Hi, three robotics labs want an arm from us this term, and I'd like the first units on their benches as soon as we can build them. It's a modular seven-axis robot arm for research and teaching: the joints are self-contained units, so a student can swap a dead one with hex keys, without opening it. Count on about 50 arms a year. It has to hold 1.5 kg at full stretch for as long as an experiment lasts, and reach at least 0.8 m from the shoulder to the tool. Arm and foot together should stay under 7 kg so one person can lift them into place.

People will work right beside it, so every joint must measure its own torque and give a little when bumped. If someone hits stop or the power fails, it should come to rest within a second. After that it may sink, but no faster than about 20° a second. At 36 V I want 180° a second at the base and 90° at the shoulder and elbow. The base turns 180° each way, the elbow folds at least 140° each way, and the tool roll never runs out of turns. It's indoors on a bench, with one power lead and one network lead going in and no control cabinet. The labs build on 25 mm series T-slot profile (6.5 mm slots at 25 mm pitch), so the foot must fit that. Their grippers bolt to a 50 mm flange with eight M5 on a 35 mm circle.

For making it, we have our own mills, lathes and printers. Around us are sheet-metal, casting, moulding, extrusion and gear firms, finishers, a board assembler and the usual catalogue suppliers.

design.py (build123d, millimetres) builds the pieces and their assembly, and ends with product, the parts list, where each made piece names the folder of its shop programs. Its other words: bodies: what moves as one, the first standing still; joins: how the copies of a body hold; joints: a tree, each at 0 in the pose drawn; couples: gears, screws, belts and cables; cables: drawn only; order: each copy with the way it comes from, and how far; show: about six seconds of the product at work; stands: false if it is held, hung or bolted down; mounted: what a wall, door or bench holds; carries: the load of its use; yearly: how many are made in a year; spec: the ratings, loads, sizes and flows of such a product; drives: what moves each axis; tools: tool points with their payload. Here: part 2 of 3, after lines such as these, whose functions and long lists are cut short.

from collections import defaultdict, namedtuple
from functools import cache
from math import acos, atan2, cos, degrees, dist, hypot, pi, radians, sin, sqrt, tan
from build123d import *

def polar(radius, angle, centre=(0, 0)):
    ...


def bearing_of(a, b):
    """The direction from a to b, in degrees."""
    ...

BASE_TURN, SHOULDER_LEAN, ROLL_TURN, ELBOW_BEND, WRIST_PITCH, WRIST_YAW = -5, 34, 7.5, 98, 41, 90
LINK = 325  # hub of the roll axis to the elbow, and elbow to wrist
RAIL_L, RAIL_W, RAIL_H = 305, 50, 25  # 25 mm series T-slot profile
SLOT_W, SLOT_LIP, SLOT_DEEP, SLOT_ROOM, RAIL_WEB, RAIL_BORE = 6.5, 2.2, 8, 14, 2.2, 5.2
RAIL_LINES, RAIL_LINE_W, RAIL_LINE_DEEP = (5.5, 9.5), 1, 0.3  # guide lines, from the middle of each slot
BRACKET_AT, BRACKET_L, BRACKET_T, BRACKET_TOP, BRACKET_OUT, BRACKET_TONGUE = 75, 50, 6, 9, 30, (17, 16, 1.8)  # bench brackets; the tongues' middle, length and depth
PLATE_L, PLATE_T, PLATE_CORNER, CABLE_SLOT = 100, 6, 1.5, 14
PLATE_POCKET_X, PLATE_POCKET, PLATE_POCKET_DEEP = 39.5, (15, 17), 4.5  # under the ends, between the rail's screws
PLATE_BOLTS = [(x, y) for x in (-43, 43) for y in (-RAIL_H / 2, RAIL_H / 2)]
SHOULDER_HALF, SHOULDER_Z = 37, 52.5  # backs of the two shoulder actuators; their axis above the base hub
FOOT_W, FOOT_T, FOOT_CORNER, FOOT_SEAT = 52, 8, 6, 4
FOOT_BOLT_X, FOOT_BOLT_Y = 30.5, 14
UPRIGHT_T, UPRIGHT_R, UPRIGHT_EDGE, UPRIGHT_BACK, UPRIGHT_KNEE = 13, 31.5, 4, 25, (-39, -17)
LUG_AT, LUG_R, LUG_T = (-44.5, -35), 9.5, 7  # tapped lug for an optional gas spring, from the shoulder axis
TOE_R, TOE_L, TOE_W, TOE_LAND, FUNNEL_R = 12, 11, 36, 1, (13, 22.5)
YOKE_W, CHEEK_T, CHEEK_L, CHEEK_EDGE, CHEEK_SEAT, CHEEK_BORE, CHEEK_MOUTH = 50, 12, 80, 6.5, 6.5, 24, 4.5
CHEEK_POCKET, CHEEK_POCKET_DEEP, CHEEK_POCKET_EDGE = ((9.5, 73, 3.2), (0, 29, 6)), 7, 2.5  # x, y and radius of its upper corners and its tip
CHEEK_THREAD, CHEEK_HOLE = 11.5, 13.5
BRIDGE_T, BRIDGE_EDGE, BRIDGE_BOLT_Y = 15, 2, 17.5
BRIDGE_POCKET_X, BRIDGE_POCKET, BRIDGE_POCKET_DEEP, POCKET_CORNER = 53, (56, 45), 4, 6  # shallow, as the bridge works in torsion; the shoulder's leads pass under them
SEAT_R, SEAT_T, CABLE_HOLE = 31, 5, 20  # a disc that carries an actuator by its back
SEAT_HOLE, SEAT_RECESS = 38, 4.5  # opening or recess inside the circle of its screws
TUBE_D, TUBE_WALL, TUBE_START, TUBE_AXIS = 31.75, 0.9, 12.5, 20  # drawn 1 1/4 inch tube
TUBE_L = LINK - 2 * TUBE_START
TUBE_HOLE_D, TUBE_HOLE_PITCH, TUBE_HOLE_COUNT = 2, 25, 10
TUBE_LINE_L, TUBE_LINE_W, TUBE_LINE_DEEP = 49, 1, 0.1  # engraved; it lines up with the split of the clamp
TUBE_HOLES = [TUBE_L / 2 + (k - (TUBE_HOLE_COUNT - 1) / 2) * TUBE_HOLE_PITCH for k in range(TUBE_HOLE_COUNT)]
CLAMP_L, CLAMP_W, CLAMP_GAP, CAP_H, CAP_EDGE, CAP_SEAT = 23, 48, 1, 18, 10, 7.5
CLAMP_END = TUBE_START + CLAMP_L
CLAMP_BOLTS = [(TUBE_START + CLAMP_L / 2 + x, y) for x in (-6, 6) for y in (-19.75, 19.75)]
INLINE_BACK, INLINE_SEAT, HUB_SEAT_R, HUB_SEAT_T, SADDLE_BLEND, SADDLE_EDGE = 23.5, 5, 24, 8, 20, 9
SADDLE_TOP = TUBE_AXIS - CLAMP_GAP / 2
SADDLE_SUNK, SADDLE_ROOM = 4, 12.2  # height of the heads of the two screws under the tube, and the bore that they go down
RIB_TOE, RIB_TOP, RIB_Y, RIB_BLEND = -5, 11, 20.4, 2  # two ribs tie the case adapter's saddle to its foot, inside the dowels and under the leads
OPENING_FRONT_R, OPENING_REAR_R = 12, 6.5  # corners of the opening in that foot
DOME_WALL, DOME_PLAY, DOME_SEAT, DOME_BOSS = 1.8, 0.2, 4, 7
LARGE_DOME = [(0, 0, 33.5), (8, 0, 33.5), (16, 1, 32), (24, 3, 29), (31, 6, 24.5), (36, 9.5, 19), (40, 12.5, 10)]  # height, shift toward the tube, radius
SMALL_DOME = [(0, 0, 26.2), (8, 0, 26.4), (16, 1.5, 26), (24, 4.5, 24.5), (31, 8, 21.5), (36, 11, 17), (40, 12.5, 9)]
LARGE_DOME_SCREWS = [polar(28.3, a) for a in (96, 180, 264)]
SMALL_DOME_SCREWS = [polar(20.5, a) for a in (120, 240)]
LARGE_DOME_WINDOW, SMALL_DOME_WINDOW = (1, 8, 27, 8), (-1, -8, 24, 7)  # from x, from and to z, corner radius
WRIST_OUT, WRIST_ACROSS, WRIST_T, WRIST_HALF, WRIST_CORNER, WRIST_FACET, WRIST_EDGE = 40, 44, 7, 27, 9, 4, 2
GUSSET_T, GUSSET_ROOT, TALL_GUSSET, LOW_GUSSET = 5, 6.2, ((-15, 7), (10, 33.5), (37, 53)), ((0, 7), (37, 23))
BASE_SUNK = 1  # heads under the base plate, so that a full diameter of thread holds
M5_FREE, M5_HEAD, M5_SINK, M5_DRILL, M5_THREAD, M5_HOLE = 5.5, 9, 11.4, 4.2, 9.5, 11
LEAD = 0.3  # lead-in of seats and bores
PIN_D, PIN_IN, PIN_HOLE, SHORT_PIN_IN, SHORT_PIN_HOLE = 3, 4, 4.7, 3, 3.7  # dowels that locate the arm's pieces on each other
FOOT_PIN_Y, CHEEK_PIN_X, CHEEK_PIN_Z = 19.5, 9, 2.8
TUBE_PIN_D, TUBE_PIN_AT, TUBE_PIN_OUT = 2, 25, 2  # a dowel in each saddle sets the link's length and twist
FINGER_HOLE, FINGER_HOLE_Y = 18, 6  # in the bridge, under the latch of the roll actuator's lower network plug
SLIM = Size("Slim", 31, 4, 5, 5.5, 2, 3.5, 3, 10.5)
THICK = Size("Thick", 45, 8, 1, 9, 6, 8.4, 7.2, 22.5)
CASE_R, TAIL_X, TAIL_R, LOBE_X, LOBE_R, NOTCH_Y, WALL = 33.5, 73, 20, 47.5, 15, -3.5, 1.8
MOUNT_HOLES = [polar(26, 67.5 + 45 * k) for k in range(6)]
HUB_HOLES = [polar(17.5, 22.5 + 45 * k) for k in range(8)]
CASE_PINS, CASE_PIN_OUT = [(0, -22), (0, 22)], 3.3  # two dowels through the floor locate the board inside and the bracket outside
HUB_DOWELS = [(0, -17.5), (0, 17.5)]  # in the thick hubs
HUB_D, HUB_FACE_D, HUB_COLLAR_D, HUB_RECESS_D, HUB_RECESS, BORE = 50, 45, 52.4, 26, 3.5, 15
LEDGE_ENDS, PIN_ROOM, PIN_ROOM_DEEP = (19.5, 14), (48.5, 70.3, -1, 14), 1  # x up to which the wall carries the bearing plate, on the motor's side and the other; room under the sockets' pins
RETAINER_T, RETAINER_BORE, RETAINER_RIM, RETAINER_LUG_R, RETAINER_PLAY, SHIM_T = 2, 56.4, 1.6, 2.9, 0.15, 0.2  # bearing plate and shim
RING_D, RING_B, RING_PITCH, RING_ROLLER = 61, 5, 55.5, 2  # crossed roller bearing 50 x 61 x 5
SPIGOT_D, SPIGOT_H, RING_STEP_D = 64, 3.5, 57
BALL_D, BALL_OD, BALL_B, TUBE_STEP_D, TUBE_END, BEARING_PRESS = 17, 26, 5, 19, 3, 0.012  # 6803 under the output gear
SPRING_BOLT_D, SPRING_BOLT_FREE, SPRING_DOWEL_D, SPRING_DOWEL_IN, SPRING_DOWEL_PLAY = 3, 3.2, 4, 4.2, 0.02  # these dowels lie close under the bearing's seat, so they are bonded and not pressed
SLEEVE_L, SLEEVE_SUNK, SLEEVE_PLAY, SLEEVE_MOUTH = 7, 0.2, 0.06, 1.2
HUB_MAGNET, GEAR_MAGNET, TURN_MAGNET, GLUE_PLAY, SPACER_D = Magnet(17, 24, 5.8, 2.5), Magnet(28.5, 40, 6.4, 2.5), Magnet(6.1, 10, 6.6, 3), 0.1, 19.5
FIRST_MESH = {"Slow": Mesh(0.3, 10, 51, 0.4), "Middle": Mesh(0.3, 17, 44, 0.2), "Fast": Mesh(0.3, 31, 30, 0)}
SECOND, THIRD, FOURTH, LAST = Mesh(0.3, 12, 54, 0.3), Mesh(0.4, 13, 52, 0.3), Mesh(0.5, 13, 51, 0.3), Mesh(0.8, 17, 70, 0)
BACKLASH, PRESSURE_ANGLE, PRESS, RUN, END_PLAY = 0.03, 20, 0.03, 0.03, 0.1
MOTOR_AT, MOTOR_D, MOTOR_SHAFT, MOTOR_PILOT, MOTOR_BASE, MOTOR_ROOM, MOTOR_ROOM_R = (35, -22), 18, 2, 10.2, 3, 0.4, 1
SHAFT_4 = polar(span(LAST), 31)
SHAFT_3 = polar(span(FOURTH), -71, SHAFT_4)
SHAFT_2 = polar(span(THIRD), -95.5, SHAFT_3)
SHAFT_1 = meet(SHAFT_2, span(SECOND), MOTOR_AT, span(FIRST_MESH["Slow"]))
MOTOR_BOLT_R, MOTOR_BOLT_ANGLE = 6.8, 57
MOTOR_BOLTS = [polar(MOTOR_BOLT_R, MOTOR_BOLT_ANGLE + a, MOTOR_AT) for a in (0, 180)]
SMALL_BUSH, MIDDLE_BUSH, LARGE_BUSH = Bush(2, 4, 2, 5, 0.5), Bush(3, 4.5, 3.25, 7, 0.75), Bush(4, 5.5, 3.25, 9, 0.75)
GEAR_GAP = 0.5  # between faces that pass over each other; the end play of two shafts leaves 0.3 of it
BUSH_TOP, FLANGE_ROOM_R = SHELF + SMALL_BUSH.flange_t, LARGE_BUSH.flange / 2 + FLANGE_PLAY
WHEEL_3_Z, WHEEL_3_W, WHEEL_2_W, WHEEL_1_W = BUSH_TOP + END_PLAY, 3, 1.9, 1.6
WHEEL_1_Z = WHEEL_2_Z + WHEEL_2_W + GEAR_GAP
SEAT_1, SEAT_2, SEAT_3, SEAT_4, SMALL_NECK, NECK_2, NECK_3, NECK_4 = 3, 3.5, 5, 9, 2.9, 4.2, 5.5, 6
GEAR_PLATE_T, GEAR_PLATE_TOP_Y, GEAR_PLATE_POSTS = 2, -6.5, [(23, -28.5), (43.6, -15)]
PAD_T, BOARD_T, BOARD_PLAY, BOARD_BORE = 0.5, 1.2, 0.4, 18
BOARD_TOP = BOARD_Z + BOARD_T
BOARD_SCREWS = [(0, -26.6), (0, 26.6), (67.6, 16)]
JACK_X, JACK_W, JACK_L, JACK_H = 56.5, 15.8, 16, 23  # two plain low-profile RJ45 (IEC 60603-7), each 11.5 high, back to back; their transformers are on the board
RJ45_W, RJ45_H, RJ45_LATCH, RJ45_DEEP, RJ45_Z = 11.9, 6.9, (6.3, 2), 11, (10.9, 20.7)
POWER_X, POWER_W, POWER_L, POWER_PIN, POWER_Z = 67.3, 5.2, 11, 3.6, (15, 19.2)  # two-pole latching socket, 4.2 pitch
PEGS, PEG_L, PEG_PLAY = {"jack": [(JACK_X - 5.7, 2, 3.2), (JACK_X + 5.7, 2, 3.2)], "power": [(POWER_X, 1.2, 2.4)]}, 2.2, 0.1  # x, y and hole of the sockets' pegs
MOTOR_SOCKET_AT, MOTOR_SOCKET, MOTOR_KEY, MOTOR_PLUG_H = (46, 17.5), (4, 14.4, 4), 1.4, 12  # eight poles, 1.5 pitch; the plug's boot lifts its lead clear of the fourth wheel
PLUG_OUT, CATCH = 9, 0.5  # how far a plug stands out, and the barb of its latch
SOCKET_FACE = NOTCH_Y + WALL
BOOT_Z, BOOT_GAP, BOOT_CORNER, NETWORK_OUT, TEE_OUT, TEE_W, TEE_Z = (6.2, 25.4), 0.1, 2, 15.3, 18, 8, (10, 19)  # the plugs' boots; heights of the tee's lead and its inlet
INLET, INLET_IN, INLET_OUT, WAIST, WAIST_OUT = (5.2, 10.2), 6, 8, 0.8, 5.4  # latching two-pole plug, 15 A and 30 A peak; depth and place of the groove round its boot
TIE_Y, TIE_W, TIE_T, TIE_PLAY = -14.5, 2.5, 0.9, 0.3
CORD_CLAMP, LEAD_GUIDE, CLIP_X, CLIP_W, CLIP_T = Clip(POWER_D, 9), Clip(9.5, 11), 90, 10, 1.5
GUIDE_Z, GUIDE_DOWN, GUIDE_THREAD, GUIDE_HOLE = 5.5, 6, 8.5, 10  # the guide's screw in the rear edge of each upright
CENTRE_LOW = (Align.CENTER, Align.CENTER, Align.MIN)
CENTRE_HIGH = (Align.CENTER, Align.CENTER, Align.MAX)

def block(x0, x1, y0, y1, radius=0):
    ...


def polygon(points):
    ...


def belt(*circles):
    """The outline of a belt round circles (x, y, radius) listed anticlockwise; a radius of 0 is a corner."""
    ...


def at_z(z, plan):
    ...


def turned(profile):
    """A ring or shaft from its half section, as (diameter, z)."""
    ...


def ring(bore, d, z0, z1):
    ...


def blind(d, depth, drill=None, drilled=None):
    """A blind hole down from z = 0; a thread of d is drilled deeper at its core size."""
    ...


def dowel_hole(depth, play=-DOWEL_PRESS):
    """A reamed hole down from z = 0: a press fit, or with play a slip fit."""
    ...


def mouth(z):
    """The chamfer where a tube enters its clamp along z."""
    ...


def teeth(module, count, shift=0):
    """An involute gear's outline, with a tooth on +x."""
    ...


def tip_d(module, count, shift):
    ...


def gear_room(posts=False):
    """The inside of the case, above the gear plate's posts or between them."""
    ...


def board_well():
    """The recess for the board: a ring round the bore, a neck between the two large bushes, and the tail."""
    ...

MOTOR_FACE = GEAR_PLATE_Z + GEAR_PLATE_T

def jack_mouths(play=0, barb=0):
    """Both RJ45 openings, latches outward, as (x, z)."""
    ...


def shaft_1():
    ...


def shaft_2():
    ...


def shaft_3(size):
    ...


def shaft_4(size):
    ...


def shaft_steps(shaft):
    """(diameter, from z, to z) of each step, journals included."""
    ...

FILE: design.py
def make_pinion_shaft(shaft):
    with BuildPart() as pinion:
        for d, z0, z1 in shaft_steps(shaft):
            with Locations((0, 0, z0)):
                Cylinder(d / 2, z1 - z0, align=CENTRE_LOW)
        ends = pinion.edges().filter_by(GeomType.CIRCLE).sort_by(Axis.Z)
        chamfer([ends[0], ends[-1]], LEAD)
        extrude(at_z(shaft.pinion[0], teeth(shaft.mesh.module, shaft.mesh.pinion, shaft.mesh.shift)), shaft.pinion[1] - shaft.pinion[0], dir=(0, 0, 1))
        if shaft.blend:
            shoulder = pinion.faces().filter_by(Plane.XY).sort_by_distance((0, 0, shaft.pinion[1]))[0]
            fillet(shoulder.inner_wires().edges(), shaft.blend)
    return pinion.part


@cache
def make_first_shaft():
    return make_pinion_shaft(shaft_1())


@cache
def make_second_shaft():
    return make_pinion_shaft(shaft_2())


@cache
def make_slim_third_shaft():
    return make_pinion_shaft(shaft_3(SLIM))


@cache
def make_thick_third_shaft():
    return make_pinion_shaft(shaft_3(THICK))


@cache
def make_slim_fourth_shaft():
    return make_pinion_shaft(shaft_4(SLIM))


@cache
def make_thick_fourth_shaft():
    return make_pinion_shaft(shaft_4(THICK))


Web = namedtuple("Web", "hub rim thick")  # the two slow wheels are recessed from both sides, between these diameters
WHEELS = {**{f"{grade} first wheel": (mesh, WHEEL_1_W, SEAT_1, None) for grade, mesh in FIRST_MESH.items()}, "Second wheel": (SECOND, WHEEL_2_W, SEAT_2, None), "Third wheel": (THIRD, WHEEL_3_W, SEAT_3, Web(9.4, 16.6, 1.2)),
          **{f"{size.name} fourth wheel": (FOURTH, size.wheel_w, SEAT_4, Web(14, 20.6, thick)) for size, thick in ((SLIM, 1.4), (THICK, 2))}}  # mesh, width, bore, web
WHEEL_LEAD, WEB_CORNER = 0.2, 0.5


def make_wheel(mesh, width, bore, web):
    with BuildPart() as wheel:
        extrude(teeth(mesh.module, mesh.wheel, -mesh.shift), width, dir=(0, 0, 1))
        with Locations((0, 0, width)):
            CounterSinkHole(bore / 2, bore / 2 + WHEEL_LEAD, counter_sink_angle=90)
        if web:
            with BuildSketch(Plane.XZ):
                for low in ((width + web.thick) / 2, -(width + web.thick) / 2):
                    add(block(web.hub / 2, web.rim / 2, low, low + width, WEB_CORNER))
            revolve(axis=Axis.Z, mode=Mode.SUBTRACT)
    return wheel.part


@cache
def make_slow_first_wheel():
    return make_wheel(*WHEELS["Slow first wheel"])


@cache
def make_middle_first_wheel():
    return make_wheel(*WHEELS["Middle first wheel"])


@cache
def make_fast_first_wheel():
    return make_wheel(*WHEELS["Fast first wheel"])


@cache
def make_second_wheel():
    return make_wheel(*WHEELS["Second wheel"])


@cache
def make_third_wheel():
    return make_wheel(*WHEELS["Third wheel"])


@cache
def make_slim_fourth_wheel():
    return make_wheel(*WHEELS["Slim fourth wheel"])


@cache
def make_thick_fourth_wheel():
    return make_wheel(*WHEELS["Thick fourth wheel"])


@cache
def make_gear_plate():
    """Carries the motor and the upper bushes of the two fast shafts; the case's wall is its pilot."""
    with BuildPart() as plate:
        with BuildSketch():
            add(gear_room())
            offset(amount=-0.05)
            add(block(GEAR_PLATE_POSTS[0][0] - 3, LOBE_X, -CASE_R, GEAR_PLATE_TOP_Y), mode=Mode.INTERSECT)
            Circle(tip_d(LAST.module, LAST.wheel, -LAST.shift) / 2 + GEAR_GAP, mode=Mode.SUBTRACT)
            for d, places in ((MOTOR_PILOT + RUN, [MOTOR_AT]), (SMALL_BUSH.d, [SHAFT_1, SHAFT_2]), (1.8, MOTOR_BOLTS), (2.2, GEAR_PLATE_POSTS)):
                with Locations(*places):
                    Circle(d / 2, mode=Mode.SUBTRACT)
        extrude(amount=GEAR_PLATE_T)
    return plate.part


# ---------------------------------------------------------------- board and its pad
@cache
def board_plan():
    with BuildSketch() as plan:
        add(board_well())
        offset(amount=-BOARD_PLAY)
        Circle(BOARD_BORE / 2, mode=Mode.SUBTRACT)
        with Locations(SHAFT_3, SHAFT_4):
            Circle(FLANGE_ROOM_R, mode=Mode.SUBTRACT)
        fillet([v for v in plan.vertices() if abs(min(dist((v.X, v.Y), p) for p in (SHAFT_3, SHAFT_4)) - FLANGE_ROOM_R) < 0.01], 1)
        for x, y, d in [(*p, 2.2) for p in BOARD_SCREWS] + [(*p, PIN_D + RUN) for p in CASE_PINS] + PEGS["jack"] + PEGS["power"]:
            with Locations((x, y)):
                Circle(d / 2, mode=Mode.SUBTRACT)
    return plan.sketch


@cache
def make_board():
    with BuildPart() as board:
        extrude(board_plan(), BOARD_T, dir=(0, 0, 1))
    return board.part


@cache
def make_thermal_pad():
    """Insulates the board and leads the heat of the driver and the brake into the case."""
    with BuildPart() as pad:
        with BuildSketch():
            add(board_plan())
            add(block(PIN_ROOM[0], TAIL_X, NOTCH_Y, PIN_ROOM[-1], 1), mode=Mode.SUBTRACT)
        extrude(amount=PAD_T, dir=(0, 0, 1))
    return pad.part


# ---------------------------------------------------------------- base and shoulder
def rail_section():
    """The outline, the centre void and the two screw ports, as (y, z) about the middle."""
    half, core, web = RAIL_H / 2, RAIL_H / 2 - SLOT_DEEP, RAIL_WEB / sqrt(2)
    lines = [(u + du, half - dv) for u in RAIL_LINES for du, dv in ((-RAIL_LINE_W / 2, 0), (0, RAIL_LINE_DEEP), (RAIL_LINE_W / 2, 0))]
    flank = [(core - web, core), (SLOT_ROOM / 2, SLOT_ROOM / 2 + web), (SLOT_ROOM / 2, half - SLOT_LIP), (SLOT_W / 2, half - SLOT_LIP), (SLOT_W / 2, half - 0.5), (SLOT_W / 2 + 0.5, half), *lines]
    face = [(-u, v) for u, v in flank[::-1]] + flank
    corner = [(half - 1, half), (half - 0.3, half - 0.3), (half, half - 1)]
    end = [(half + u, v) for u, v in face + corner] + [(half + v, -u) for u, v in face + corner] + [(half - u, -v) for u, v in face]
    void = [(half - core, core - web), (web + SLOT_LIP - 2, half - 2 - web * 0.2)]
    void = void + [(-u, v) for u, v in void[::-1]]
    ports = [[polar(RAIL_BORE / 2, 15 * k, (y, 0)) for k in range(24)] for y in (-half, half)]
    return end + [(-u, -v) for u, v in end], [void + [(-u, -v) for u, v in void], *ports]


@cache
def make_rail():
    outline, (void, *_) = rail_section()
    with BuildPart() as rail:
        with BuildSketch(Plane.YZ):
            add(polygon(outline[::-1]))
            add(polygon(void), mode=Mode.SUBTRACT)
            with GridLocations(RAIL_H, 0, 2, 1):
                Circle(RAIL_BORE / 2, mode=Mode.SUBTRACT)
        extrude(amount=RAIL_L / 2, both=True)
    return rail.part


@cache
def make_bench_bracket():
    """The rail's side is z = 0 and the middle of its slot y = 0. Two tongues in the slot take the lift; the foot's holes suit a bench with slots at 25 mm pitch."""
    sole, (middle, long, deep) = -RAIL_H / 2, BRACKET_TONGUE
    with BuildPart() as bracket:
        extrude(Plane.YZ * polygon([(sole, 0), (BRACKET_TOP, 0), (BRACKET_TOP, BRACKET_T), (sole + BRACKET_T, BRACKET_T), (sole + BRACKET_T, BRACKET_OUT), (sole, BRACKET_OUT)]), BRACKET_L / 2, both=True)
        with Locations((-middle, 0), (middle, 0)):
            Box(long, SLOT_W - 0.2, deep, align=CENTRE_HIGH)
        Hole(M5_FREE / 2)
        with Locations(*[Location((x, sole, RAIL_H / 2), (90, 0, 0)) for x in (-RAIL_H / 2, RAIL_H / 2)]):
            Cylinder(M5_FREE / 2, 3 * BRACKET_T, mode=Mode.SUBTRACT)
    return bracket.part


def across(spots):
    """The spots, turned by a quarter."""
    return [(-y, x) for x, y in spots]


BASE_MOUNTS = across([p for p in MOUNT_HOLES if abs(p[1]) > 20])
BASE_SINK = M5_SINK + 2 * (BASE_SUNK - 0.1)


@cache
def make_base_plate():
    with BuildPart() as plate:
        with BuildSketch():
            RectangleRounded(PLATE_L, RAIL_W, PLATE_CORNER)
            add(block(-CABLE_SLOT / 2, CABLE_SLOT / 2, -BORE / 2, RAIL_W, CABLE_SLOT / 2 - 0.5), mode=Mode.SUBTRACT)  # cable way
            with Locations(*PLATE_BOLTS):
                Circle(M5_FREE / 2, mode=Mode.SUBTRACT)
        extrude(amount=PLATE_T)
        with BuildSketch():
            with GridLocations(2 * PLATE_POCKET_X, 0, 2, 1):
                RectangleRounded(*PLATE_POCKET, POCKET_CORNER)
        extrude(amount=PLATE_POCKET_DEEP, mode=Mode.SUBTRACT)
        with Locations(*[(*p, PLATE_T) for p in across(CASE_PINS)]):
            add(dowel_hole(PLATE_T, RUN), mode=Mode.SUBTRACT)
        with Locations(*[Location((*p, 0), (180, 0, 0)) for p in BASE_MOUNTS]):
            CounterSinkHole(M5_FREE / 2, BASE_SINK / 2, counter_sink_angle=90)
    return plate.part


FOOT_BOLTS = [(x, y) for x in (-FOOT_BOLT_X, FOOT_BOLT_X) for y in (-FOOT_BOLT_Y, FOOT_BOLT_Y)]
FOOT_PINS = [(x, y) for x in (-FOOT_BOLT_X, FOOT_BOLT_X) for y in (-FOOT_PIN_Y, FOOT_PIN_Y)]


@cache
def make_shoulder_base():
    with BuildPart() as base:
        Box(2 * SHOULDER_HALF, FOOT_W, FOOT_T, align=CENTRE_LOW)
        chamfer(base.edges().filter_by(Axis.Z), FOOT_CORNER)
        Hole(CABLE_HOLE / 2)
        with Locations(*[(*p, FOOT_T) for p in HUB_HOLES]):
            CounterBoreHole(M5_FREE / 2, M5_HEAD / 2, FOOT_T - FOOT_SEAT)
        with Locations(*[Location((*p, 0), (180, 0, 0)) for p in FOOT_BOLTS]):
            CounterSinkHole(M5_FREE / 2, M5_SINK / 2, counter_sink_angle=90)
        with Locations(*[(*p, FOOT_T) for p in FOOT_PINS]):
            add(dowel_hole(SHORT_PIN_HOLE, RUN), mode=Mode.SUBTRACT)
        with Locations(*[Location((*p, 0), (180, 0, 0)) for p in across(HUB_DOWELS)]):
            add(dowel_hole(PIN_HOLE, RUN), mode=Mode.SUBTRACT)
    return base.part


UPRIGHT_SOLE = FOOT_T - SHOULDER_Z
UPRIGHT_SOLE_FRONT = -(TOE_W / 2 + UPRIGHT_EDGE + 1)


REAR_EDGE = bearing_of((UPRIGHT_BACK, UPRIGHT_SOLE), (0, 0)) - 180 + degrees(acos(UPRIGHT_R / hypot(UPRIGHT_BACK, UPRIGHT_SOLE)))  # the way it faces
GUIDE_AT = polar(GUIDE_DOWN, REAR_EDGE - 90, polar(UPRIGHT_R, REAR_EDGE))


def upright_web():
    return [(UPRIGHT_BACK, UPRIGHT_SOLE, 0), (0, 0, UPRIGHT_R), (UPRIGHT_KNEE[0] + 7, UPRIGHT_KNEE[1], 6), (UPRIGHT_SOLE_FRONT, UPRIGHT_SOLE, 0)]


@cache
def make_left_upright():
    """The actuator's back bears on z = 0, its axis is z and y is up."""
    toe_centre = (UPRIGHT_SOLE + TOE_LAND + TOE_R, UPRIGHT_T + TOE_R)
    with BuildPart() as upright:
        extrude(belt(*upright_web()), UPRIGHT_T)
        chamfer([e for e in upright.edges().group_by(Axis.Z)[-1] if e.center().Y > UPRIGHT_SOLE + 0.1], UPRIGHT_EDGE)
        extrude(belt((UPRIGHT_BACK, UPRIGHT_SOLE, 0), (0, 0, UPRIGHT_R), (LUG_AT[0], UPRIGHT_SOLE + LUG_R, LUG_R)), LUG_T)
        with BuildSketch(Plane.YZ):  # the toe sweeps into the shoulder base
            add(block(UPRIGHT_SOLE, toe_centre[0], UPRIGHT_T - 1, UPRIGHT_T + TOE_L))
            with Locations(toe_centre):
                Circle(TOE_R, mode=Mode.SUBTRACT)
        extrude(amount=TOE_W / 2, both=True)
        with BuildSketch(Plane.XZ.offset(-UPRIGHT_SOLE)):  # room for the heads of the hub screws
            with Locations(*[(y, SHOULDER_HALF - x) for x, y in HUB_HOLES if x > 10]):
                Circle(M5_HEAD / 2)
        extrude(amount=-TOE_R - TOE_LAND, mode=Mode.SUBTRACT)
        add(turned([(0, 0), (2 * FUNNEL_R[0], 0), (2 * FUNNEL_R[0], UPRIGHT_T - FUNNEL_R[1] + FUNNEL_R[0]), (2 * FUNNEL_R[1], UPRIGHT_T), (0, UPRIGHT_T)]), mode=Mode.SUBTRACT)
        with Locations(*[(*p, UPRIGHT_T) for p in MOUNT_HOLES]):
            CounterBoreHole(M5_FREE / 2, M5_HEAD / 2, UPRIGHT_T - LUG_T)
        with Locations(LUG_AT):
            Hole(5 / 2)
        with Locations(*[Location((y, UPRIGHT_SOLE, SHOULDER_HALF - FOOT_BOLT_X), (90, 0, 0)) for y in (-FOOT_BOLT_Y, FOOT_BOLT_Y)]):
            add(blind(5, M5_THREAD, M5_DRILL, M5_HOLE), mode=Mode.SUBTRACT)
        with Locations(*[Location((y, UPRIGHT_SOLE, SHOULDER_HALF - FOOT_BOLT_X), (90, 0, 0)) for y in (-FOOT_PIN_Y, FOOT_PIN_Y)]):
            add(dowel_hole(SHORT_PIN_HOLE), mode=Mode.SUBTRACT)
        with Locations(*[Location((*p, 0), (180, 0, 0)) for p in CASE_PINS]):
            add(dowel_hole(PIN_HOLE, RUN), mode=Mode.SUBTRACT)
        with Locations(Plane((*GUIDE_AT, GUIDE_Z), z_dir=polar(1, REAR_EDGE))):
            add(blind(5, GUIDE_THREAD, M5_DRILL, GUIDE_HOLE), mode=Mode.SUBTRACT)
    return upright.part


@cache
def make_right_upright():
    with BuildPart() as upright:
        add(make_left_upright())
        mirror(about=Plane.YZ, mode=Mode.REPLACE)
    return upright.part


def cheek_pocket():
    (x, y, r), tip = CHEEK_POCKET
    return [tip, (x, y, r), (-x, y, r)]


@cache
def make_cheek():
    """Bears on the hub with z = 0; y runs up to the bridge."""
    with BuildPart() as cheek:
        extrude(belt((0, 0, YOKE_W / 2), (YOKE_W / 2, CHEEK_L, 0), (-YOKE_W / 2, CHEEK_L, 0)), CHEEK_T)
        chamfer([e for e in cheek.edges().group_by(Axis.Z)[-1] if e.center().Y < CHEEK_L - 0.1], CHEEK_EDGE)
        extrude(at_z(CHEEK_T, belt(*cheek_pocket())), -CHEEK_POCKET_DEEP, mode=Mode.SUBTRACT)
        chamfer(cheek.faces().sort_by(Axis.Z)[-1].inner_wires()[0].edges(), CHEEK_POCKET_EDGE)
        with Locations((0, 0, CHEEK_T)):
            CounterSinkHole(CHEEK_BORE / 2, CHEEK_BORE / 2 + CHEEK_MOUTH, counter_sink_angle=90)
            with Locations(*HUB_HOLES):
                CounterBoreHole(M5_FREE / 2, M5_HEAD / 2, CHEEK_T - CHEEK_SEAT)
        with Locations(*[Location((x, CHEEK_L, CHEEK_T / 2), (-90, 0, 0)) for x in (-BRIDGE_BOLT_Y, BRIDGE_BOLT_Y)]):
            add(blind(5, CHEEK_THREAD, M5_DRILL, CHEEK_HOLE), mode=Mode.SUBTRACT)
        with Locations(*[Location((x, CHEEK_L, CHEEK_PIN_Z), (-90, 0, 0)) for x in (-CHEEK_PIN_X, CHEEK_PIN_X)]):
            add(dowel_hole(SHORT_PIN_HOLE), mode=Mode.SUBTRACT)
        with Locations(*[Location((*p, 0), (180, 0, 0)) for p in HUB_DOWELS]):
            add(dowel_hole(PIN_HOLE, RUN), mode=Mode.SUBTRACT)
    return cheek.part


YOKE_HALF = SHOULDER_HALF + THICK.height + CHEEK_T
BRIDGE_BOLTS = [(x * (YOKE_HALF - CHEEK_T / 2), y * BRIDGE_BOLT_Y) for x in (-1, 1) for y in (-1, 1)]
BRIDGE_MOUNTS = [(-x, -y) for x, y in MOUNT_HOLES]
BRIDGE_PINS = [(YOKE_HALF - CHEEK_T + CHEEK_PIN_Z, y) for y in (-CHEEK_PIN_X, CHEEK_PIN_X)]  # on the right cheek only: the left one settles on its hub before its screws are tightened, so the yoke strains neither bearing


@cache
def make_bridge():
    with BuildPart() as bridge:
        with BuildSketch() as plan:
            Rectangle(2 * YOKE_HALF, YOKE_W)
            chamfer(plan.vertices(), CHEEK_EDGE)
            Circle(SEAT_R + 1)
            fillet([v for v in plan.vertices() if abs(v.X) < SEAT_R and abs(abs(v.Y) - YOKE_W / 2) < 0.1], 6)
        extrude(amount=BRIDGE_T)
        chamfer([e for e in bridge.edges().group_by(Axis.Z)[-1] if abs(e.center().Y) > YOKE_W / 2 - 0.1], BRIDGE_EDGE)
        with BuildSketch():  # thinned under the roll actuator, for its screws
            Rectangle(2 * SEAT_R, 3 * SEAT_R)
        extrude(amount=BRIDGE_T - SEAT_T, mode=Mode.SUBTRACT)
        with BuildSketch():
            with GridLocations(2 * BRIDGE_POCKET_X, 0, 2, 1):
                RectangleRounded(*BRIDGE_POCKET, POCKET_CORNER)
        extrude(amount=BRIDGE_POCKET_DEEP, mode=Mode.SUBTRACT)
        Hole(SEAT_HOLE / 2)
        with Locations(*BRIDGE_BOLTS, *BRIDGE_MOUNTS):
            Hole(M5_FREE / 2)
        with Locations((-JACK_X, FINGER_HOLE_Y)):
            Hole(FINGER_HOLE / 2)
        with Locations(*[(*p, BRIDGE_T) for p in CASE_PINS]):
            add(dowel_hole(SEAT_T, RUN), mode=Mode.SUBTRACT)
        with Locations(*[Location((*p, 0), (180, 0, 0)) for p in BRIDGE_PINS]):
            add(dowel_hole(SHORT_PIN_HOLE, RUN), mode=Mode.SUBTRACT)
        with Locations(Location((-YOKE_HALF, 0, BRIDGE_T / 2), (0, -90, 0))):  # for a lead guide
            add(blind(5, GUIDE_THREAD, M5_DRILL, GUIDE_HOLE), mode=Mode.SUBTRACT)
    return bridge.part


# ---------------------------------------------------------------- tubes and their fittings
TUBE_PINS = [TUBE_PIN_AT - TUBE_START, LINK - TUBE_PIN_AT - TUBE_START]

@cache
def make_tube():
    with BuildPart() as tube:
        add(ring(TUBE_D - 2 * TUBE_WALL, TUBE_D, 0, TUBE_L))
        with Locations(*[Location((0, 0, z), turn) for z in TUBE_HOLES for turn in ((90, 0, 0), (0, 90, 0))]):
            Cylinder(TUBE_HOLE_D / 2, 2 * TUBE_D, mode=Mode.SUBTRACT)
        with BuildSketch(Plane.YZ):
            with Locations(*[(0, z) for z in TUBE_PINS]):
                Circle((TUBE_PIN_D + RUN) / 2)
        extrude(amount=TUBE_D, mode=Mode.SUBTRACT)
        with BuildSketch(Plane.XZ.offset(TUBE_D / 2)):
            SlotOverall(2 * TUBE_LINE_L, TUBE_LINE_W, rotation=90)
        extrude(amount=-TUBE_LINE_DEEP, mode=Mode.SUBTRACT)
    return tube.part


def sleeve_section():
    flange, shank = HUB_RECESS_D - SLEEVE_PLAY, CABLE_HOLE - SLEEVE_PLAY
    return [(BORE + 2 * SLEEVE_MOUTH, SLEEVE_L), (shank - 1, SLEEVE_L), (shank, SLEEVE_L - 0.5), (shank, -SLEEVE_SUNK), (flange, -SLEEVE_SUNK), (flange, -HUB_RECESS), (BORE, -HUB_RECESS), (BORE, SLEEVE_L - SLEEVE_MOUTH)]


@cache
def make_cable_bush():
    """Lines the way out of a hub, whose face is z = 0, and is the pilot of the bracket, which traps its flange in the hub's recess."""
    return turned(sleeve_section())


def cap_section(inset=0, low=CLAMP_GAP / 2):
    w, h, slant = CLAMP_W / 2 - inset, CAP_H - inset, CAP_EDGE - inset * (2 - sqrt(2))
    return [(-w, low), (w, low), (w, h - slant), (w - slant, h), (slant - w, h), (-w, h - slant)]


@cache
def make_cap():
    """The tube's axis is x."""
    with BuildPart() as cap:
        with BuildSketch(Plane.YZ.offset(TUBE_START)):
            add(polygon(cap_section()))
            Circle(TUBE_D / 2, mode=Mode.SUBTRACT)
        extrude(amount=CLAMP_L)
        add(Rot(0, 90, 0) * mouth(CLAMP_END), mode=Mode.SUBTRACT)
        with Locations(*[(*p, CAP_H) for p in CLAMP_BOLTS]):
            CounterBoreHole(M5_FREE / 2, M5_HEAD / 2, CAP_H - CAP_SEAT)
    return cap.part


INLINE_BOLTS = [p for p in HUB_HOLES if abs(p[0]) > 10]


@cache
def make_inline_clamp():
    """Stands on the hub; the cap closes it from -x."""
    w = CLAMP_W / 2
    with BuildPart() as clamp:
        with BuildSketch():
            add(polygon([(0, -w), (INLINE_BACK - CAP_EDGE, -w), (INLINE_BACK, CAP_EDGE - w), (INLINE_BACK, w - CAP_EDGE), (INLINE_BACK - CAP_EDGE, w), (0, w)]))
            with BuildLine():
                CenterArc((0, 0), w, 90, 180)
                Line((0, -w), (0, w))
            make_face()
        extrude(amount=CLAMP_END)
        extrude(at_z(TUBE_START - CLAMP_GAP / 2, block(-w - 1, CLAMP_GAP / 2, -w - 1, w + 1)), CLAMP_END, mode=Mode.SUBTRACT)
        with Locations((0, 0, CLAMP_END)):
            CounterBoreHole(CABLE_HOLE / 2, TUBE_D / 2, CLAMP_L)
            with Locations(*INLINE_BOLTS):
                CounterBoreHole(M5_FREE / 2, M5_HEAD / 2, CLAMP_END - INLINE_SEAT)
        with BuildSketch(Plane.YZ):
            with Locations(*[(y, z) for z, y in CLAMP_BOLTS]):
                Circle(5 / 2)
            with Locations((0, TUBE_PIN_AT)):
                Circle(TUBE_PIN_D / 2)
        extrude(amount=INLINE_BACK, mode=Mode.SUBTRACT)
        add(mouth(CLAMP_END), mode=Mode.SUBTRACT)
        with Locations(*[Location((*p, 0), (180, 0, 0)) for p in HUB_DOWELS]):
            add(dowel_hole(PIN_HOLE, RUN), mode=Mode.SUBTRACT)
    return clamp.part


CASE_ADAPTER_BOLTS = MOUNT_HOLES
HUB_ADAPTER_BOLTS, SADDLE_BOLTS = [[HUB_HOLES[k] for k in numbers] for numbers in ((1, 3, 4, 6), (0, 7))]  # the last two lie under the tube
GUSSET_TOE = TUBE_START - SADDLE_TOP + HUB_SEAT_T  # the hub adapter's gussets rise at 45 degrees


def make_adapter(radius, thick, toe, saddle, bore, bolts, pins, dome_screws, ribs=None):
    """A round foot on the actuator and a saddle, of that plan, for a tube that leaves along x; the saddle's back rises from x = toe."""
    w = CLAMP_W / 2
    with BuildPart() as adapter:
        extrude(saddle, SADDLE_TOP, dir=(0, 0, 1))
        extrude(Plane.YZ * polygon([(SADDLE_EDGE - w, 0), (w - SADDLE_EDGE, 0), (2 * w - SADDLE_EDGE, w), (SADDLE_EDGE - 2 * w, w)]), CLAMP_END, dir=(1, 0, 0), mode=Mode.INTERSECT)
        Cylinder(radius, SADDLE_TOP, align=CENTRE_LOW)
        extrude(Plane.XZ * polygon([(-2 * w, thick), (toe, thick), (TUBE_START, SADDLE_TOP), (-2 * w, SADDLE_TOP)]), 2 * w, both=True, mode=Mode.SUBTRACT)
        if ribs:
            extrude(ribs, RIB_Y, both=True)
        with BuildSketch(Plane.YZ):
            with Locations((0, TUBE_AXIS)):
                Circle(TUBE_D / 2)
            add(block(-w, w, 0, thick), mode=Mode.SUBTRACT)
        extrude(amount=TUBE_START, mode=Mode.SUBTRACT)
        with BuildSketch(Plane.YZ.offset(TUBE_START)):
            with Locations((0, TUBE_AXIS)):
                Circle(TUBE_D / 2)
        extrude(amount=CLAMP_L, mode=Mode.SUBTRACT)
        extrude(bore, TUBE_AXIS, mode=Mode.SUBTRACT)
        with Locations(*[(*p, TUBE_AXIS) for p in bolts]):
            CounterBoreHole(M5_FREE / 2, M5_HEAD / 2, TUBE_AXIS - SEAT_T)
        with Locations(*[(*p, SADDLE_TOP) for p in CLAMP_BOLTS]):
            add(blind(5, M5_THREAD, M5_DRILL, M5_HOLE), mode=Mode.SUBTRACT)
        with Locations(*dome_screws):
            Hole(2.5 / 2)
        add(Pos(0, 0, TUBE_AXIS) * Rot(0, 90, 0) * mouth(CLAMP_END), mode=Mode.SUBTRACT)
        with Locations((TUBE_PIN_AT, 0)):
            Hole(TUBE_PIN_D / 2)
        with Locations(*[Location((*p, 0), (180, 0, 0)) for p in pins]):
            add(dowel_hole(SEAT_T, RUN), mode=Mode.SUBTRACT)
    return adapter.part


@cache
def make_case_adapter():
    """Two low ribs lead the arm's side moment from the saddle into the foot and its screws."""
    with BuildSketch() as saddle:
        Circle(SEAT_R)
        add(block(TUBE_START, CLAMP_END, -CLAMP_W / 2, CLAMP_W / 2))
        fillet([v for v in saddle.vertices() if TUBE_START < v.X < SEAT_R - 1], SADDLE_BLEND)
        add(block(TUBE_START, CLAMP_END, -SEAT_R, SEAT_R), mode=Mode.INTERSECT)
    with BuildSketch() as bore:
        add(block(-SEAT_HOLE / 2, TUBE_START - 2.5, -SEAT_HOLE / 2 + 2, SEAT_HOLE / 2 - 2))
        fillet(bore.vertices().group_by(Axis.X)[-1], OPENING_FRONT_R)
        fillet(bore.vertices().group_by(Axis.X)[0], OPENING_REAR_R)
    with BuildSketch(Plane.XZ) as ribs:
        add(polygon([(RIB_TOE, SEAT_T), (TUBE_START + 1, SEAT_T), (TUBE_START + 1, SADDLE_TOP), (TUBE_START, SADDLE_TOP), (TUBE_START, RIB_TOP)]))
        fillet(ribs.vertices().sort_by_distance((TUBE_START, RIB_TOP))[0], RIB_BLEND)
    return make_adapter(SEAT_R, SEAT_T, TUBE_START, saddle.sketch, bore.sketch, CASE_ADAPTER_BOLTS, CASE_PINS, LARGE_DOME_SCREWS, ribs.sketch)


@cache
def make_hub_adapter():
    """Two gussets and two screws under the tube lead the forearm's side moment from the saddle into the hub."""
    with BuildSketch() as bore:
        Circle(CABLE_HOLE / 2)
    with BuildPart() as adapter:
        add(make_adapter(HUB_SEAT_R, HUB_SEAT_T, GUSSET_TOE, block(GUSSET_TOE, CLAMP_END, -CLAMP_W / 2, CLAMP_W / 2), bore.sketch, HUB_ADAPTER_BOLTS, HUB_DOWELS, SMALL_DOME_SCREWS))
        with Locations(*SADDLE_BOLTS):
            add(turned([(0, 0), (M5_FREE, 0), (M5_FREE, SADDLE_SUNK + 0.1 - (M5_SINK - M5_FREE) / 2), (M5_SINK, SADDLE_SUNK + 0.1), (SADDLE_ROOM, SADDLE_SUNK + 0.1),
                        (SADDLE_ROOM, TUBE_AXIS), (0, TUBE_AXIS)]), mode=Mode.SUBTRACT)
    return adapter.part


def dome_body(rows, inset):
    """Lofted through circles, and faceted where it meets the clamp cap."""
    top, w = TUBE_AXIS + CAP_H - inset, 40
    side = TUBE_AXIS + CAP_H + CLAMP_W / 2 - CAP_EDGE - inset * sqrt(2)
    with BuildPart() as body:
        for z, shift, radius in rows:
            lean = max(z - 20, 0) / 20
            with BuildSketch(Plane.XY.offset(z - inset * (lean if z else 1))):
                with Locations((shift, 0)):
                    Circle(radius - inset)
        loft()
        extrude(Plane.YZ * polygon([(-w, -5), (w, -5), (w, side - w), (side - top, top), (top - side, top), (-w, side - w)]), 2 * w, both=True, mode=Mode.INTERSECT)
    return body.part


def make_dome(rows, window, screws, foot):
    """A thin cover over an adapter's screws and cables, with a cable window on each side."""
    outside = dome_body(rows, 0)
    with BuildPart() as posts:
        with Locations(*[(*p, foot) for p in screws]):
            Cylinder(DOME_BOSS / 2, 40, align=CENTRE_LOW)
    with BuildPart() as dome:
        add(outside)
        add(dome_body(rows, DOME_WALL) - posts.part, mode=Mode.SUBTRACT)
        extrude(at_z(-1, block(TUBE_START - DOME_PLAY, 50, -50, 50)), 50, mode=Mode.SUBTRACT)
        extrude(Plane.XZ * block(window[0], 40, *window[1:]), 50, both=True, mode=Mode.SUBTRACT)
        with Locations(*[(*p, 40) for p in screws]):
            CounterBoreHole(2.9 / 2, 5 / 2, 40 - foot - DOME_SEAT, 40 - foot)
    return dome.part


@cache
def make_large_dome():
    return make_dome(LARGE_DOME, LARGE_DOME_WINDOW, LARGE_DOME_SCREWS, SEAT_T)


@cache
def make_small_dome():
    return make_dome(SMALL_DOME, SMALL_DOME_WINDOW, SMALL_DOME_SCREWS, HUB_SEAT_T)


WRIST_MOUNTS, WRIST_PINS = [[(x, WRIST_OUT - y) for x, y in spots] for spots in (MOUNT_HOLES, CASE_PINS)]  # x, z


@cache
def make_wrist_bracket():
    """Stands on a hub, and carries the next actuator on its face at +y."""
    inner, half = WRIST_ACROSS - WRIST_T, WRIST_HALF
    foot = belt((0, 0, half), (half, WRIST_ACROSS, 0), (-half, WRIST_ACROSS, 0))
    with BuildSketch() as tall:
        with BuildLine():
            ThreePointArc(*TALL_GUSSET)
            Polyline(TALL_GUSSET[2], (inner + 1, TALL_GUSSET[2][1]), (inner + 1, WRIST_T - 1), (TALL_GUSSET[0][0], WRIST_T - 1), TALL_GUSSET[0])
        make_face()
    with BuildPart() as gussets:
        extrude(Plane.YZ * tall.sketch, half, dir=(1, 0, 0))
        extrude(Plane.YZ * polygon([(LOW_GUSSET[0][0], WRIST_T - 1), (inner + 1, WRIST_T - 1), (inner + 1, LOW_GUSSET[1][1]), *LOW_GUSSET[::-1]]), half, dir=(-1, 0, 0))
        extrude(block(GUSSET_T - half, half - GUSSET_T, -2 * half, inner, GUSSET_ROOT), 2 * WRIST_OUT, mode=Mode.SUBTRACT)
        extrude(foot, 2 * WRIST_OUT, mode=Mode.INTERSECT)
    with BuildPart() as bracket:
        extrude(foot, WRIST_T)
        chamfer([e for e in bracket.edges().group_by(Axis.Z)[0] if e.center().Y < WRIST_ACROSS - 0.1], WRIST_EDGE)
        with BuildSketch(Plane.XZ.offset(-inner)):
            add(block(-half, half, WRIST_T, WRIST_OUT))
            with Locations((0, WRIST_OUT)):
                Circle(SEAT_R)
            add(block(half, 2 * half, 0, 2 * WRIST_OUT), mode=Mode.SUBTRACT)
        extrude(amount=-WRIST_T)
        add(gussets.part)
        with BuildSketch(Plane((0, WRIST_ACROSS - WRIST_CORNER / 2, WRIST_CORNER / 2), (1, 0, 0), (0, 1, 1))):  # the outer corner and its two facets
            add(polygon([(half + 1, 20), (-half - 1, 20), (-half - 1, -WRIST_FACET - 1), (WRIST_FACET - half, 0), (half - WRIST_FACET, 0), (half + 1, -WRIST_FACET - 1)]))
        extrude(amount=20, both=True, mode=Mode.SUBTRACT)
        with BuildSketch():
            Circle(CABLE_HOLE / 2)
            with Locations(*HUB_HOLES):
                Circle(M5_FREE / 2)
        extrude(amount=WRIST_T, mode=Mode.SUBTRACT)
        with BuildSketch(Plane.XZ.offset(-inner)):
            with Locations((0, WRIST_OUT)):
                Circle(CABLE_HOLE / 2)
            with Locations(*WRIST_MOUNTS):
                Circle(M5_FREE / 2)
        extrude(amount=-WRIST_T, mode=Mode.SUBTRACT)
        with BuildSketch(Plane.XZ.offset(-WRIST_ACROSS)):
            with Locations((0, WRIST_OUT)):
                Circle(SEAT_HOLE / 2)
        extrude(amount=SEAT_RECESS, mode=Mode.SUBTRACT)
        with Locations(*[Location((x, WRIST_ACROSS, z), (-90, 0, 0)) for x, z in WRIST_PINS]):
            add(dowel_hole(PIN_HOLE, RUN), mode=Mode.SUBTRACT)
    return bracket.part


# ---------------------------------------------------------------- bought parts
SCREW_HEADS = {("ISO4762", 2): (3.8, 2, 1.5), ("ISO4762", 2.5): (4.5, 2.5, 2), ("ISO4762", 3): (5.5, 3, 2.5), ("ISO4762", 5): (8.5, 5, 4), ("ISO7380", 5): (9.5, 2.75, 3), ("ISO10642", 5): (11.2, 3.1, 3),
               ("ISO10642", 3): (6.72, 1.86, 2), ("ISO7045", 1.6): (3.2, 1.3, 1), ("ISO7045", 2): (4, 1.6, 1.3)}  # head's diameter and height, and its socket
SCREWS = {"Cover screw": ("ISO4762", 2, 8), "Gear plate screw": ("ISO4762", 2, 6), "Board screw": ("ISO7045", 2, 4), "Motor screw": ("ISO7045", 1.6, 4), "Clamp ring screw": ("ISO10642", SPRING_BOLT_D, 6),
          "Short spring screw": ("ISO4762", SPRING_BOLT_D, 10), "Long spring screw": ("ISO4762", SPRING_BOLT_D, 16), "Bearing plate screw": ("ISO4762", 2.5, 6), "Anchor screw": ("ISO4762", 2.5, 8),
          "Dome screw": ("ISO4762", 2.5, 8), "Rail screw": ("ISO7380", 5, 12),
          "Base screw": ("ISO10642", 5, 10), "Upright screw": ("ISO10642", 5, 16), "Short screw": ("ISO4762", 5, 10), "Mounting screw": ("ISO4762", 5, 12),
          "Clamp screw": ("ISO4762", 5, 16), "Bridge screw": ("ISO4762", 5, 25)}  # class 12.9 where socket caps; all are set with thread locker
DOWELS = {"Dowel": (2, 6), "Short dowel": (PIN_D, 2 * SHORT_PIN_IN), "Long dowel": (PIN_D, 2 * PIN_IN)}
SPRING_PINS = {"Short spring dowel": (SPRING_DOWEL_D, 12), "Long spring dowel": (SPRING_DOWEL_D, 18)}  # hardened


@cache
def make_screw(name):
    kind, d, length = SCREWS[name]
    head, high, key = SCREW_HEADS[kind, d]
    crown = {"ISO4762": [(d, 0), (head, 0), (head, 0.9 * high), (0.9 * head, high), (0, high)], "ISO10642": [(d, -high), (head, 0), (0, 0)],
             "ISO7380": [(d, 0), (head, 0), (head, 0.15 * high), (0.8 * head, 0.65 * high), (0.5 * head, high), (0, high)], "ISO7045": [(d, 0), (head, 0), (head, 0.45 * high), (0.6 * head, high), (0, high)]}[kind]
    with BuildPart() as screw:
        add(turned([(0, -length), (0.76 * d, -length), (d, 0.12 * d - length), *crown]))
        with BuildSketch(Plane.XY.offset(crown[-1][1])):
            RegularPolygon(key / 2, 6, major_radius=False)
        extrude(amount=-0.55 * high, mode=Mode.SUBTRACT)
    return screw.part


@cache
def make_dowel(name):
    d, length = (DOWELS | SPRING_PINS)[name]
    return turned([(0, 0), (d - 0.4, 0), (d, 0.2), (d, length - 0.2), (d - 0.4, length), (0, length)])


@cache
def make_slot_nut():
    """Bears under the slot's lips with z = 0."""
    with BuildPart() as nut:
        extrude(Plane.YZ * polygon([(-5.5, 0), (-5.5, -1.5), (-3.2, -3.6), (3.2, -3.6), (5.5, -1.5), (5.5, 0), (3.1, 0), (3.1, 1.5), (-3.1, 1.5), (-3.1, 0)]), 6, both=True)
        Hole(5 / 2)
    return nut.part


def make_bush(bush):
    """The flange's underside is z = 0."""
    return turned([(bush.bore, -bush.length), (bush.d - 0.4, -bush.length), (bush.d, 0.2 - bush.length), (bush.d, 0), (bush.flange, 0), (bush.flange, bush.flange_t), (bush.bore, bush.flange_t)])


@cache
def make_small_bush():
    return make_bush(SMALL_BUSH)


@cache
def make_middle_bush():
    """Under the second shaft's pinion, of the same make as the large bush: 9 MPa and 1.4 MPa m/s at rated torque and speed, and 19 MPa at peak."""
    return make_bush(MIDDLE_BUSH)


@cache
def make_large_bush():
    """Steel-backed and PTFE-lined, with its bore sized as fitted: it bears 140 MPa in slow motion, and gets 36 at rated torque and 76 at peak."""
    return make_bush(LARGE_BUSH)


@cache
def make_shim():
    return ring(RING_STEP_D, RING_D - GLUE_PLAY, 0, SHIM_T)


@cache
def make_outer_ring():
    track, v, middle = RING_PITCH + 0.5, RING_ROLLER * 0.707, RING_B / 2
    return turned([(track, 0), (RING_D - 0.4, 0), (RING_D, 0.2), (RING_D, RING_B - 0.2), (RING_D - 0.4, RING_B), (track, RING_B), (track, middle + v), (track + 2 * v, middle), (track, middle - v)])


@cache
def make_inner_ring():
    track, v, middle = RING_PITCH - 0.5, RING_ROLLER * 0.707, RING_B / 2
    return turned([(HUB_D, 0.2), (HUB_D + 0.4, 0), (track, 0), (track, middle - v), (RING_PITCH, middle - v), (RING_PITCH + 2 * v, middle), (RING_PITCH, middle + v), (track, middle + v), (track, RING_B),
                   (HUB_D + 0.4, RING_B), (HUB_D, RING_B - 0.2)])


@cache
def make_ball_bearing():
    return turned([(BALL_D, 0), (19.9, 0), (19.9, 0.3), (23.1, 0.3), (23.1, 0), (BALL_OD, 0), (BALL_OD, BALL_B), (23.1, BALL_B), (23.1, BALL_B - 0.3), (19.9, BALL_B - 0.3), (19.9, BALL_B), (BALL_D, BALL_B)])


@cache
def make_magnet(magnet):
    return ring(magnet.bore, magnet.d, 0, magnet.high)


MOTOR_THREADS = [polar(MOTOR_BOLT_R, MOTOR_BOLT_ANGLE + a) for a in (0, 180)]
STACK_D, STACK_HUB_D, BELL_T, BELL_GAP = 14, 6, 0.8, 0.3


@cache
def make_stator(size):
    """A base with the Hall sensors, and on it the wound stack, which is 6 or 18 high; the motor's face is z = 0."""
    top = size.motor_l - BELL_T - BELL_GAP
    with BuildPart() as stator:
        add(turned([(MOTOR_SHAFT + 0.1, -1.5), (MOTOR_PILOT, -1.5), (MOTOR_PILOT, 0), (MOTOR_D, 0), (MOTOR_D, MOTOR_BASE), (STACK_HUB_D, MOTOR_BASE), (STACK_HUB_D, MOTOR_BASE + BELL_GAP),
                    (STACK_D, MOTOR_BASE + BELL_GAP), (STACK_D, top), (MOTOR_SHAFT + 0.1, top)]))
        with Locations(*MOTOR_THREADS):
            Cylinder(1.6 / 2, MOTOR_BASE, align=CENTRE_LOW, mode=Mode.SUBTRACT)
    return stator.part


@cache
def make_rotor(size, grade):
    """The bell with its magnets, sold with its pinion."""
    mesh, low, top, rim = FIRST_MESH[grade], WHEEL_1_Z - MOTOR_FACE, size.motor_l, MOTOR_BASE + BELL_GAP
    with BuildPart() as rotor:
        add(turned([(0, low), (MOTOR_SHAFT, low), (MOTOR_SHAFT, top - BELL_T), (STACK_D + BELL_GAP, top - BELL_T), (STACK_D + BELL_GAP, rim), (MOTOR_D, rim), (MOTOR_D, top - 0.5), (MOTOR_D - 1, top), (0, top)]))
        extrude(at_z(low, teeth(mesh.module, mesh.pinion, mesh.shift)), WHEEL_1_W + 0.4, dir=(0, 0, 1))
    return rotor.part


def pegs(socket):
    """Pegs through the board take the push and pull of plugging."""
    return [turned([(0, -PEG_L), (d - 0.8, -PEG_L), (d - PEG_PLAY, 0.4 - PEG_L), (d - PEG_PLAY, 0), (0, 0)]).moved(Pos(x, y, BOARD_TOP)) for x, y, d in PEGS[socket]]


@cache
def make_jack():
    with BuildPart() as jack:
        extrude(at_z(BOARD_TOP, block(JACK_X - JACK_W / 2, JACK_X + JACK_W / 2, SOCKET_FACE, SOCKET_FACE + JACK_L)), JACK_H)
        extrude(Plane.XZ.offset(-SOCKET_FACE) * jack_mouths(), RJ45_DEEP, dir=(0, 1, 0), mode=Mode.SUBTRACT)
        with Locations(*[(JACK_X, SOCKET_FACE + 2.5, z + way * (RJ45_H / 2 + RJ45_LATCH[1])) for z, way in zip(RJ45_Z, (-1, 1))]):
            Box(RJ45_LATCH[0], 3, 2 * CATCH + 0.2, mode=Mode.SUBTRACT)
        add(pegs("jack"))
    return jack.part


@cache
def make_network_plug():
    """Goes in along +y, latch up; the jack's face is y = 0."""
    high, tab, boot = RJ45_H / 2 - 0.05, RJ45_H / 2 + RJ45_LATCH[1] - 0.05, BOOT_Z[1] - RJ45_Z[1]
    with BuildPart() as plug:
        extrude(Plane.YZ * block(-PLUG_OUT + 3, RJ45_DEEP, -high, high), RJ45_W / 2 - 0.05, both=True)
        extrude(Plane.YZ * polygon([(RJ45_DEEP, high), (8, high + 1.2), (3.9, tab), (1, tab + CATCH), (1, tab), (-5, tab), (-5, tab - 0.7), (3.7, tab - 0.7), (8.5, high)]), RJ45_LATCH[0] / 2 - 0.15, both=True)
        with BuildSketch(Plane.XZ.offset(NETWORK_OUT)):
            RectangleRounded(RJ45_W - 0.1, 2 * boot, BOOT_CORNER)
        extrude(amount=PLUG_OUT - 3 - NETWORK_OUT)
    return plug.part


@cache
def make_power_socket():
    with BuildPart() as socket:
        extrude(at_z(BOARD_TOP, block(POWER_X - POWER_W / 2, POWER_X + POWER_W / 2, SOCKET_FACE, SOCKET_FACE + POWER_L)), POWER_Z[1] + 2.6 - BOARD_TOP)
        with BuildSketch(Plane.XZ.offset(-SOCKET_FACE)):
            with Locations((POWER_X, POWER_Z[0])):
                Rectangle(POWER_PIN, POWER_PIN)
            with Locations((POWER_X, POWER_Z[1])):  # the keyed pole
                RectangleRounded(POWER_PIN, POWER_PIN, 1)
        extrude(amount=-8, mode=Mode.SUBTRACT)
        extrude(Plane.YZ.offset(POWER_X) * catch(SOCKET_FACE, POWER_Z[1] + 2.6), 1, both=True)
        add(pegs("power"))
    return socket.part


TEE_X = JACK_X + RJ45_W / 2 + BOOT_GAP + TEE_W / 2

TEE_FACE, INLET_LOW = SOCKET_FACE - TEE_OUT, TEE_Z[1] - INLET[1] / 2
WAIST_Y = TEE_FACE - WAIST_OUT


def inlet_plan(play=0):
    """The inlet's outline as (x, z), keyed by its two bevels."""
    w, h, bevel = INLET[0] / 2 + play, INLET[1] / 2 + play, 1.5
    return Pos(TEE_X, TEE_Z[1]) * polygon([(-w, -h), (w, -h), (w, h - bevel), (w - bevel, h), (bevel - w, h), (-w, h - bevel)])


def waist():
    """The sides of the groove that runs round the boots of both power leads, as x, x, z, z."""
    return TEE_X - TEE_W / 2 + WAIST, TEE_X + TEE_W / 2 - WAIST, BOOT_Z[0] + WAIST, INLET_LOW + INLET[1] - WAIST


def lead_boot(low, high):
    """The boot of a power lead, between two heights, with its share of that groove."""
    with BuildPart() as boot:
        extrude(Plane.XZ.offset(-TEE_FACE) * block(TEE_X - TEE_W / 2, TEE_X + TEE_W / 2, low, high, 0.5), INLET_OUT)
        extrude(Plane.XZ.offset(-WAIST_Y) * (block(LOBE_X, TAIL_X, 0, SLIM.height) - block(*waist())), TIE_W / 2 + 0.1, both=True, mode=Mode.SUBTRACT)
    return boot.part


def catch(face, z):
    """The ramp on a socket, as (y, z), that a latch rides over."""
    return polygon([(face + 1, z), (face + 3.5, z), (face + 3.5, z + CATCH + 0.1)])


def latch(face, z, root, foot):
    """A plug's latch, as (y, z), hooked behind that ramp; it stands on its plug so far out, at the height foot."""
    return polygon([(face + y, z + up) for y, up in ((-root, foot - z), (1.5 - root, foot - z), (1.5 - root, 0.8), (3.55, 0.8), (3.55, 0.1), (5, 0.8), (5, 1.6), (-root, 1.6))])


@cache
def make_power_plug():
    """A moulded tee: in its boot the inlet is spliced to the lead that goes on, and to one thin tail in each terminal."""
    top = POWER_Z[1] + 2.6
    with BuildPart() as plug:
        extrude(at_z(POWER_Z[0] - 2.4, block(POWER_X - 2.4, POWER_X + 2.4, SOCKET_FACE - PLUG_OUT, SOCKET_FACE)), POWER_Z[1] - POWER_Z[0] + 4.8)
        with BuildSketch(Plane.XZ.offset(-SOCKET_FACE)):
            with Locations((POWER_X, POWER_Z[0])):
                Rectangle(POWER_PIN - 0.1, POWER_PIN - 0.1)
            with Locations((POWER_X, POWER_Z[1])):
                RectangleRounded(POWER_PIN - 0.1, POWER_PIN - 0.1, 1)
        extrude(amount=-7.5)
        extrude(Plane.YZ.offset(POWER_X) * latch(SOCKET_FACE, top, 7, top - 0.5), 1.5, both=True)
        extrude(Plane.XZ.offset(PLUG_OUT - SOCKET_FACE) * block(TEE_X - TEE_W / 2, TEE_X + TEE_W / 2, *BOOT_Z, 0.5), TEE_OUT - PLUG_OUT)
        extrude(Plane.XZ.offset(-TEE_FACE) * inlet_plan(), INLET_IN, dir=(0, 1, 0), mode=Mode.SUBTRACT)
        extrude(Plane.YZ.offset(TEE_X) * catch(TEE_FACE - 1, BOOT_Z[1]), 1, both=True)
        add(lead_boot(BOOT_Z[0], INLET_LOW))
    return plug.part


@cache
def make_lead_plug():
    """At the far end of each power lead: it latches on the tee, and its boot is tied to the tee's. It is threaded through the bores last, beside the network lead."""
    with BuildPart() as plug:
        extrude(Plane.XZ.offset(-TEE_FACE) * inlet_plan(-0.05), INLET_IN - 0.2, dir=(0, 1, 0))
        add(lead_boot(INLET_LOW, INLET_LOW + INLET[1]))
        extrude(Plane.YZ.offset(TEE_X) * latch(TEE_FACE - 1, BOOT_Z[1], 2.5, TEE_Z[1]), 1.5, both=True)
    return plug.part


def make_tie(x0, x1, z0, z1, y, head):
    with BuildPart() as tie:
        with BuildSketch(Plane.XZ.offset(-y)):
            add(block(x0 - TIE_T, x1 + TIE_T, z0 - TIE_T, z1 + TIE_T, TIE_T))
            add(block(x0, x1, z0, z1), mode=Mode.SUBTRACT)
        extrude(amount=TIE_W / 2, both=True)
        with Locations(head):
            Box(4, TIE_W + 2, 3, align=CENTRE_LOW)
    return tie.part


@cache
def make_cable_tie():
    return make_tie(LOBE_X + TIE_T + TIE_PLAY, TEE_X + TEE_W / 2, *BOOT_Z, TIE_Y, (JACK_X, TIE_Y, BOOT_Z[1]))


@cache
def make_plug_tie():
    """Lies in the groove of both boots, so that pull and twist of the lead that comes go past the contacts into the tee and its anchor."""
    return make_tie(*waist(), WAIST_Y, Location((TEE_X + TEE_W / 2, WAIST_Y, TEE_Z[1]), (0, 90, 0)))


def motor_plug_plan(play=0):
    """Keyed by one bevelled corner."""
    w, h = MOTOR_SOCKET[0] / 2 - 0.6 + play, MOTOR_SOCKET[1] / 2 - 0.6 + play
    return polygon([(-w, -h), (w, -h), (w, h - MOTOR_KEY), (w - MOTOR_KEY, h), (-w, h)])


@cache
def make_motor_socket():
    with BuildPart() as socket:
        Box(*MOTOR_SOCKET, align=CENTRE_LOW)
        extrude(at_z(1, motor_plug_plan()), MOTOR_SOCKET[2], mode=Mode.SUBTRACT)
    return socket.part


@cache
def make_motor_plug():
    with BuildPart() as plug:
        extrude(motor_plug_plan(PRESS / 2), MOTOR_PLUG_H)
    return plug.part


@cache
def make_clip(clip):
    """Its leads run along x."""
    with BuildPart() as clamp:
        with BuildSketch(Plane.YZ):
            add(block(-CLIP_W / 2, clip.reach, 0, 2 * CLIP_T))
            with Locations((clip.reach, clip.bore / 2 + CLIP_T)):
                Circle(clip.bore / 2 + CLIP_T)
                Circle(clip.bore / 2, mode=Mode.SUBTRACT)
        extrude(amount=CLIP_W / 2, both=True)
        Hole(M5_FREE / 2)
    return clamp.part


# ---------------------------------------------------------------- where everything goes
def frame(origin, x, z):
    return Location(Plane(origin, x, z))


def hub_of(case, size, turn):
    return case * Pos(0, 0, size.height) * Rot(0, 0, turn)


OVER = Rot(180, 0, 0)
ON_BRACKET = frame((0, WRIST_ACROSS, WRIST_OUT), (1, 0, 0), (0, 1, 0))
J1 = Pos(0, 0, RAIL_H + PLATE_T) * Rot(0, 0, 90)
CLIP = frame((CLIP_X, RAIL_W / 2, RAIL_H / 2), (1, 0, 0), (0, 1, 0))
BRACKETS = [frame((side * BRACKET_AT, -side * RAIL_W / 2, RAIL_H / 2), (side, 0, 0), (0, -side, 0)) for side in (1, -1)]  # clear of the leads
SHOULDER = hub_of(J1, THICK, BASE_TURN - 90)
J2_LEFT, J2_RIGHT = [SHOULDER * frame((side * SHOULDER_HALF, 0, SHOULDER_Z), (0, 1, 0), (side, 0, 0)) for side in (-1, 1)]
YOKE = SHOULDER * Pos(0, 0, SHOULDER_Z) * Rot(SHOULDER_LEAN, 0, 0)
J3 = YOKE * Pos(0, 0, CHEEK_L + BRIDGE_T) * Rot(0, 0, 180)
UPPER_ARM = hub_of(J3, THICK, ROLL_TURN - 180)
J4 = UPPER_ARM * frame((TUBE_AXIS, 0, LINK), (0, 0, -1), (1, 0, 0))
ELBOW = hub_of(J4, THICK, ELBOW_BEND + 180)
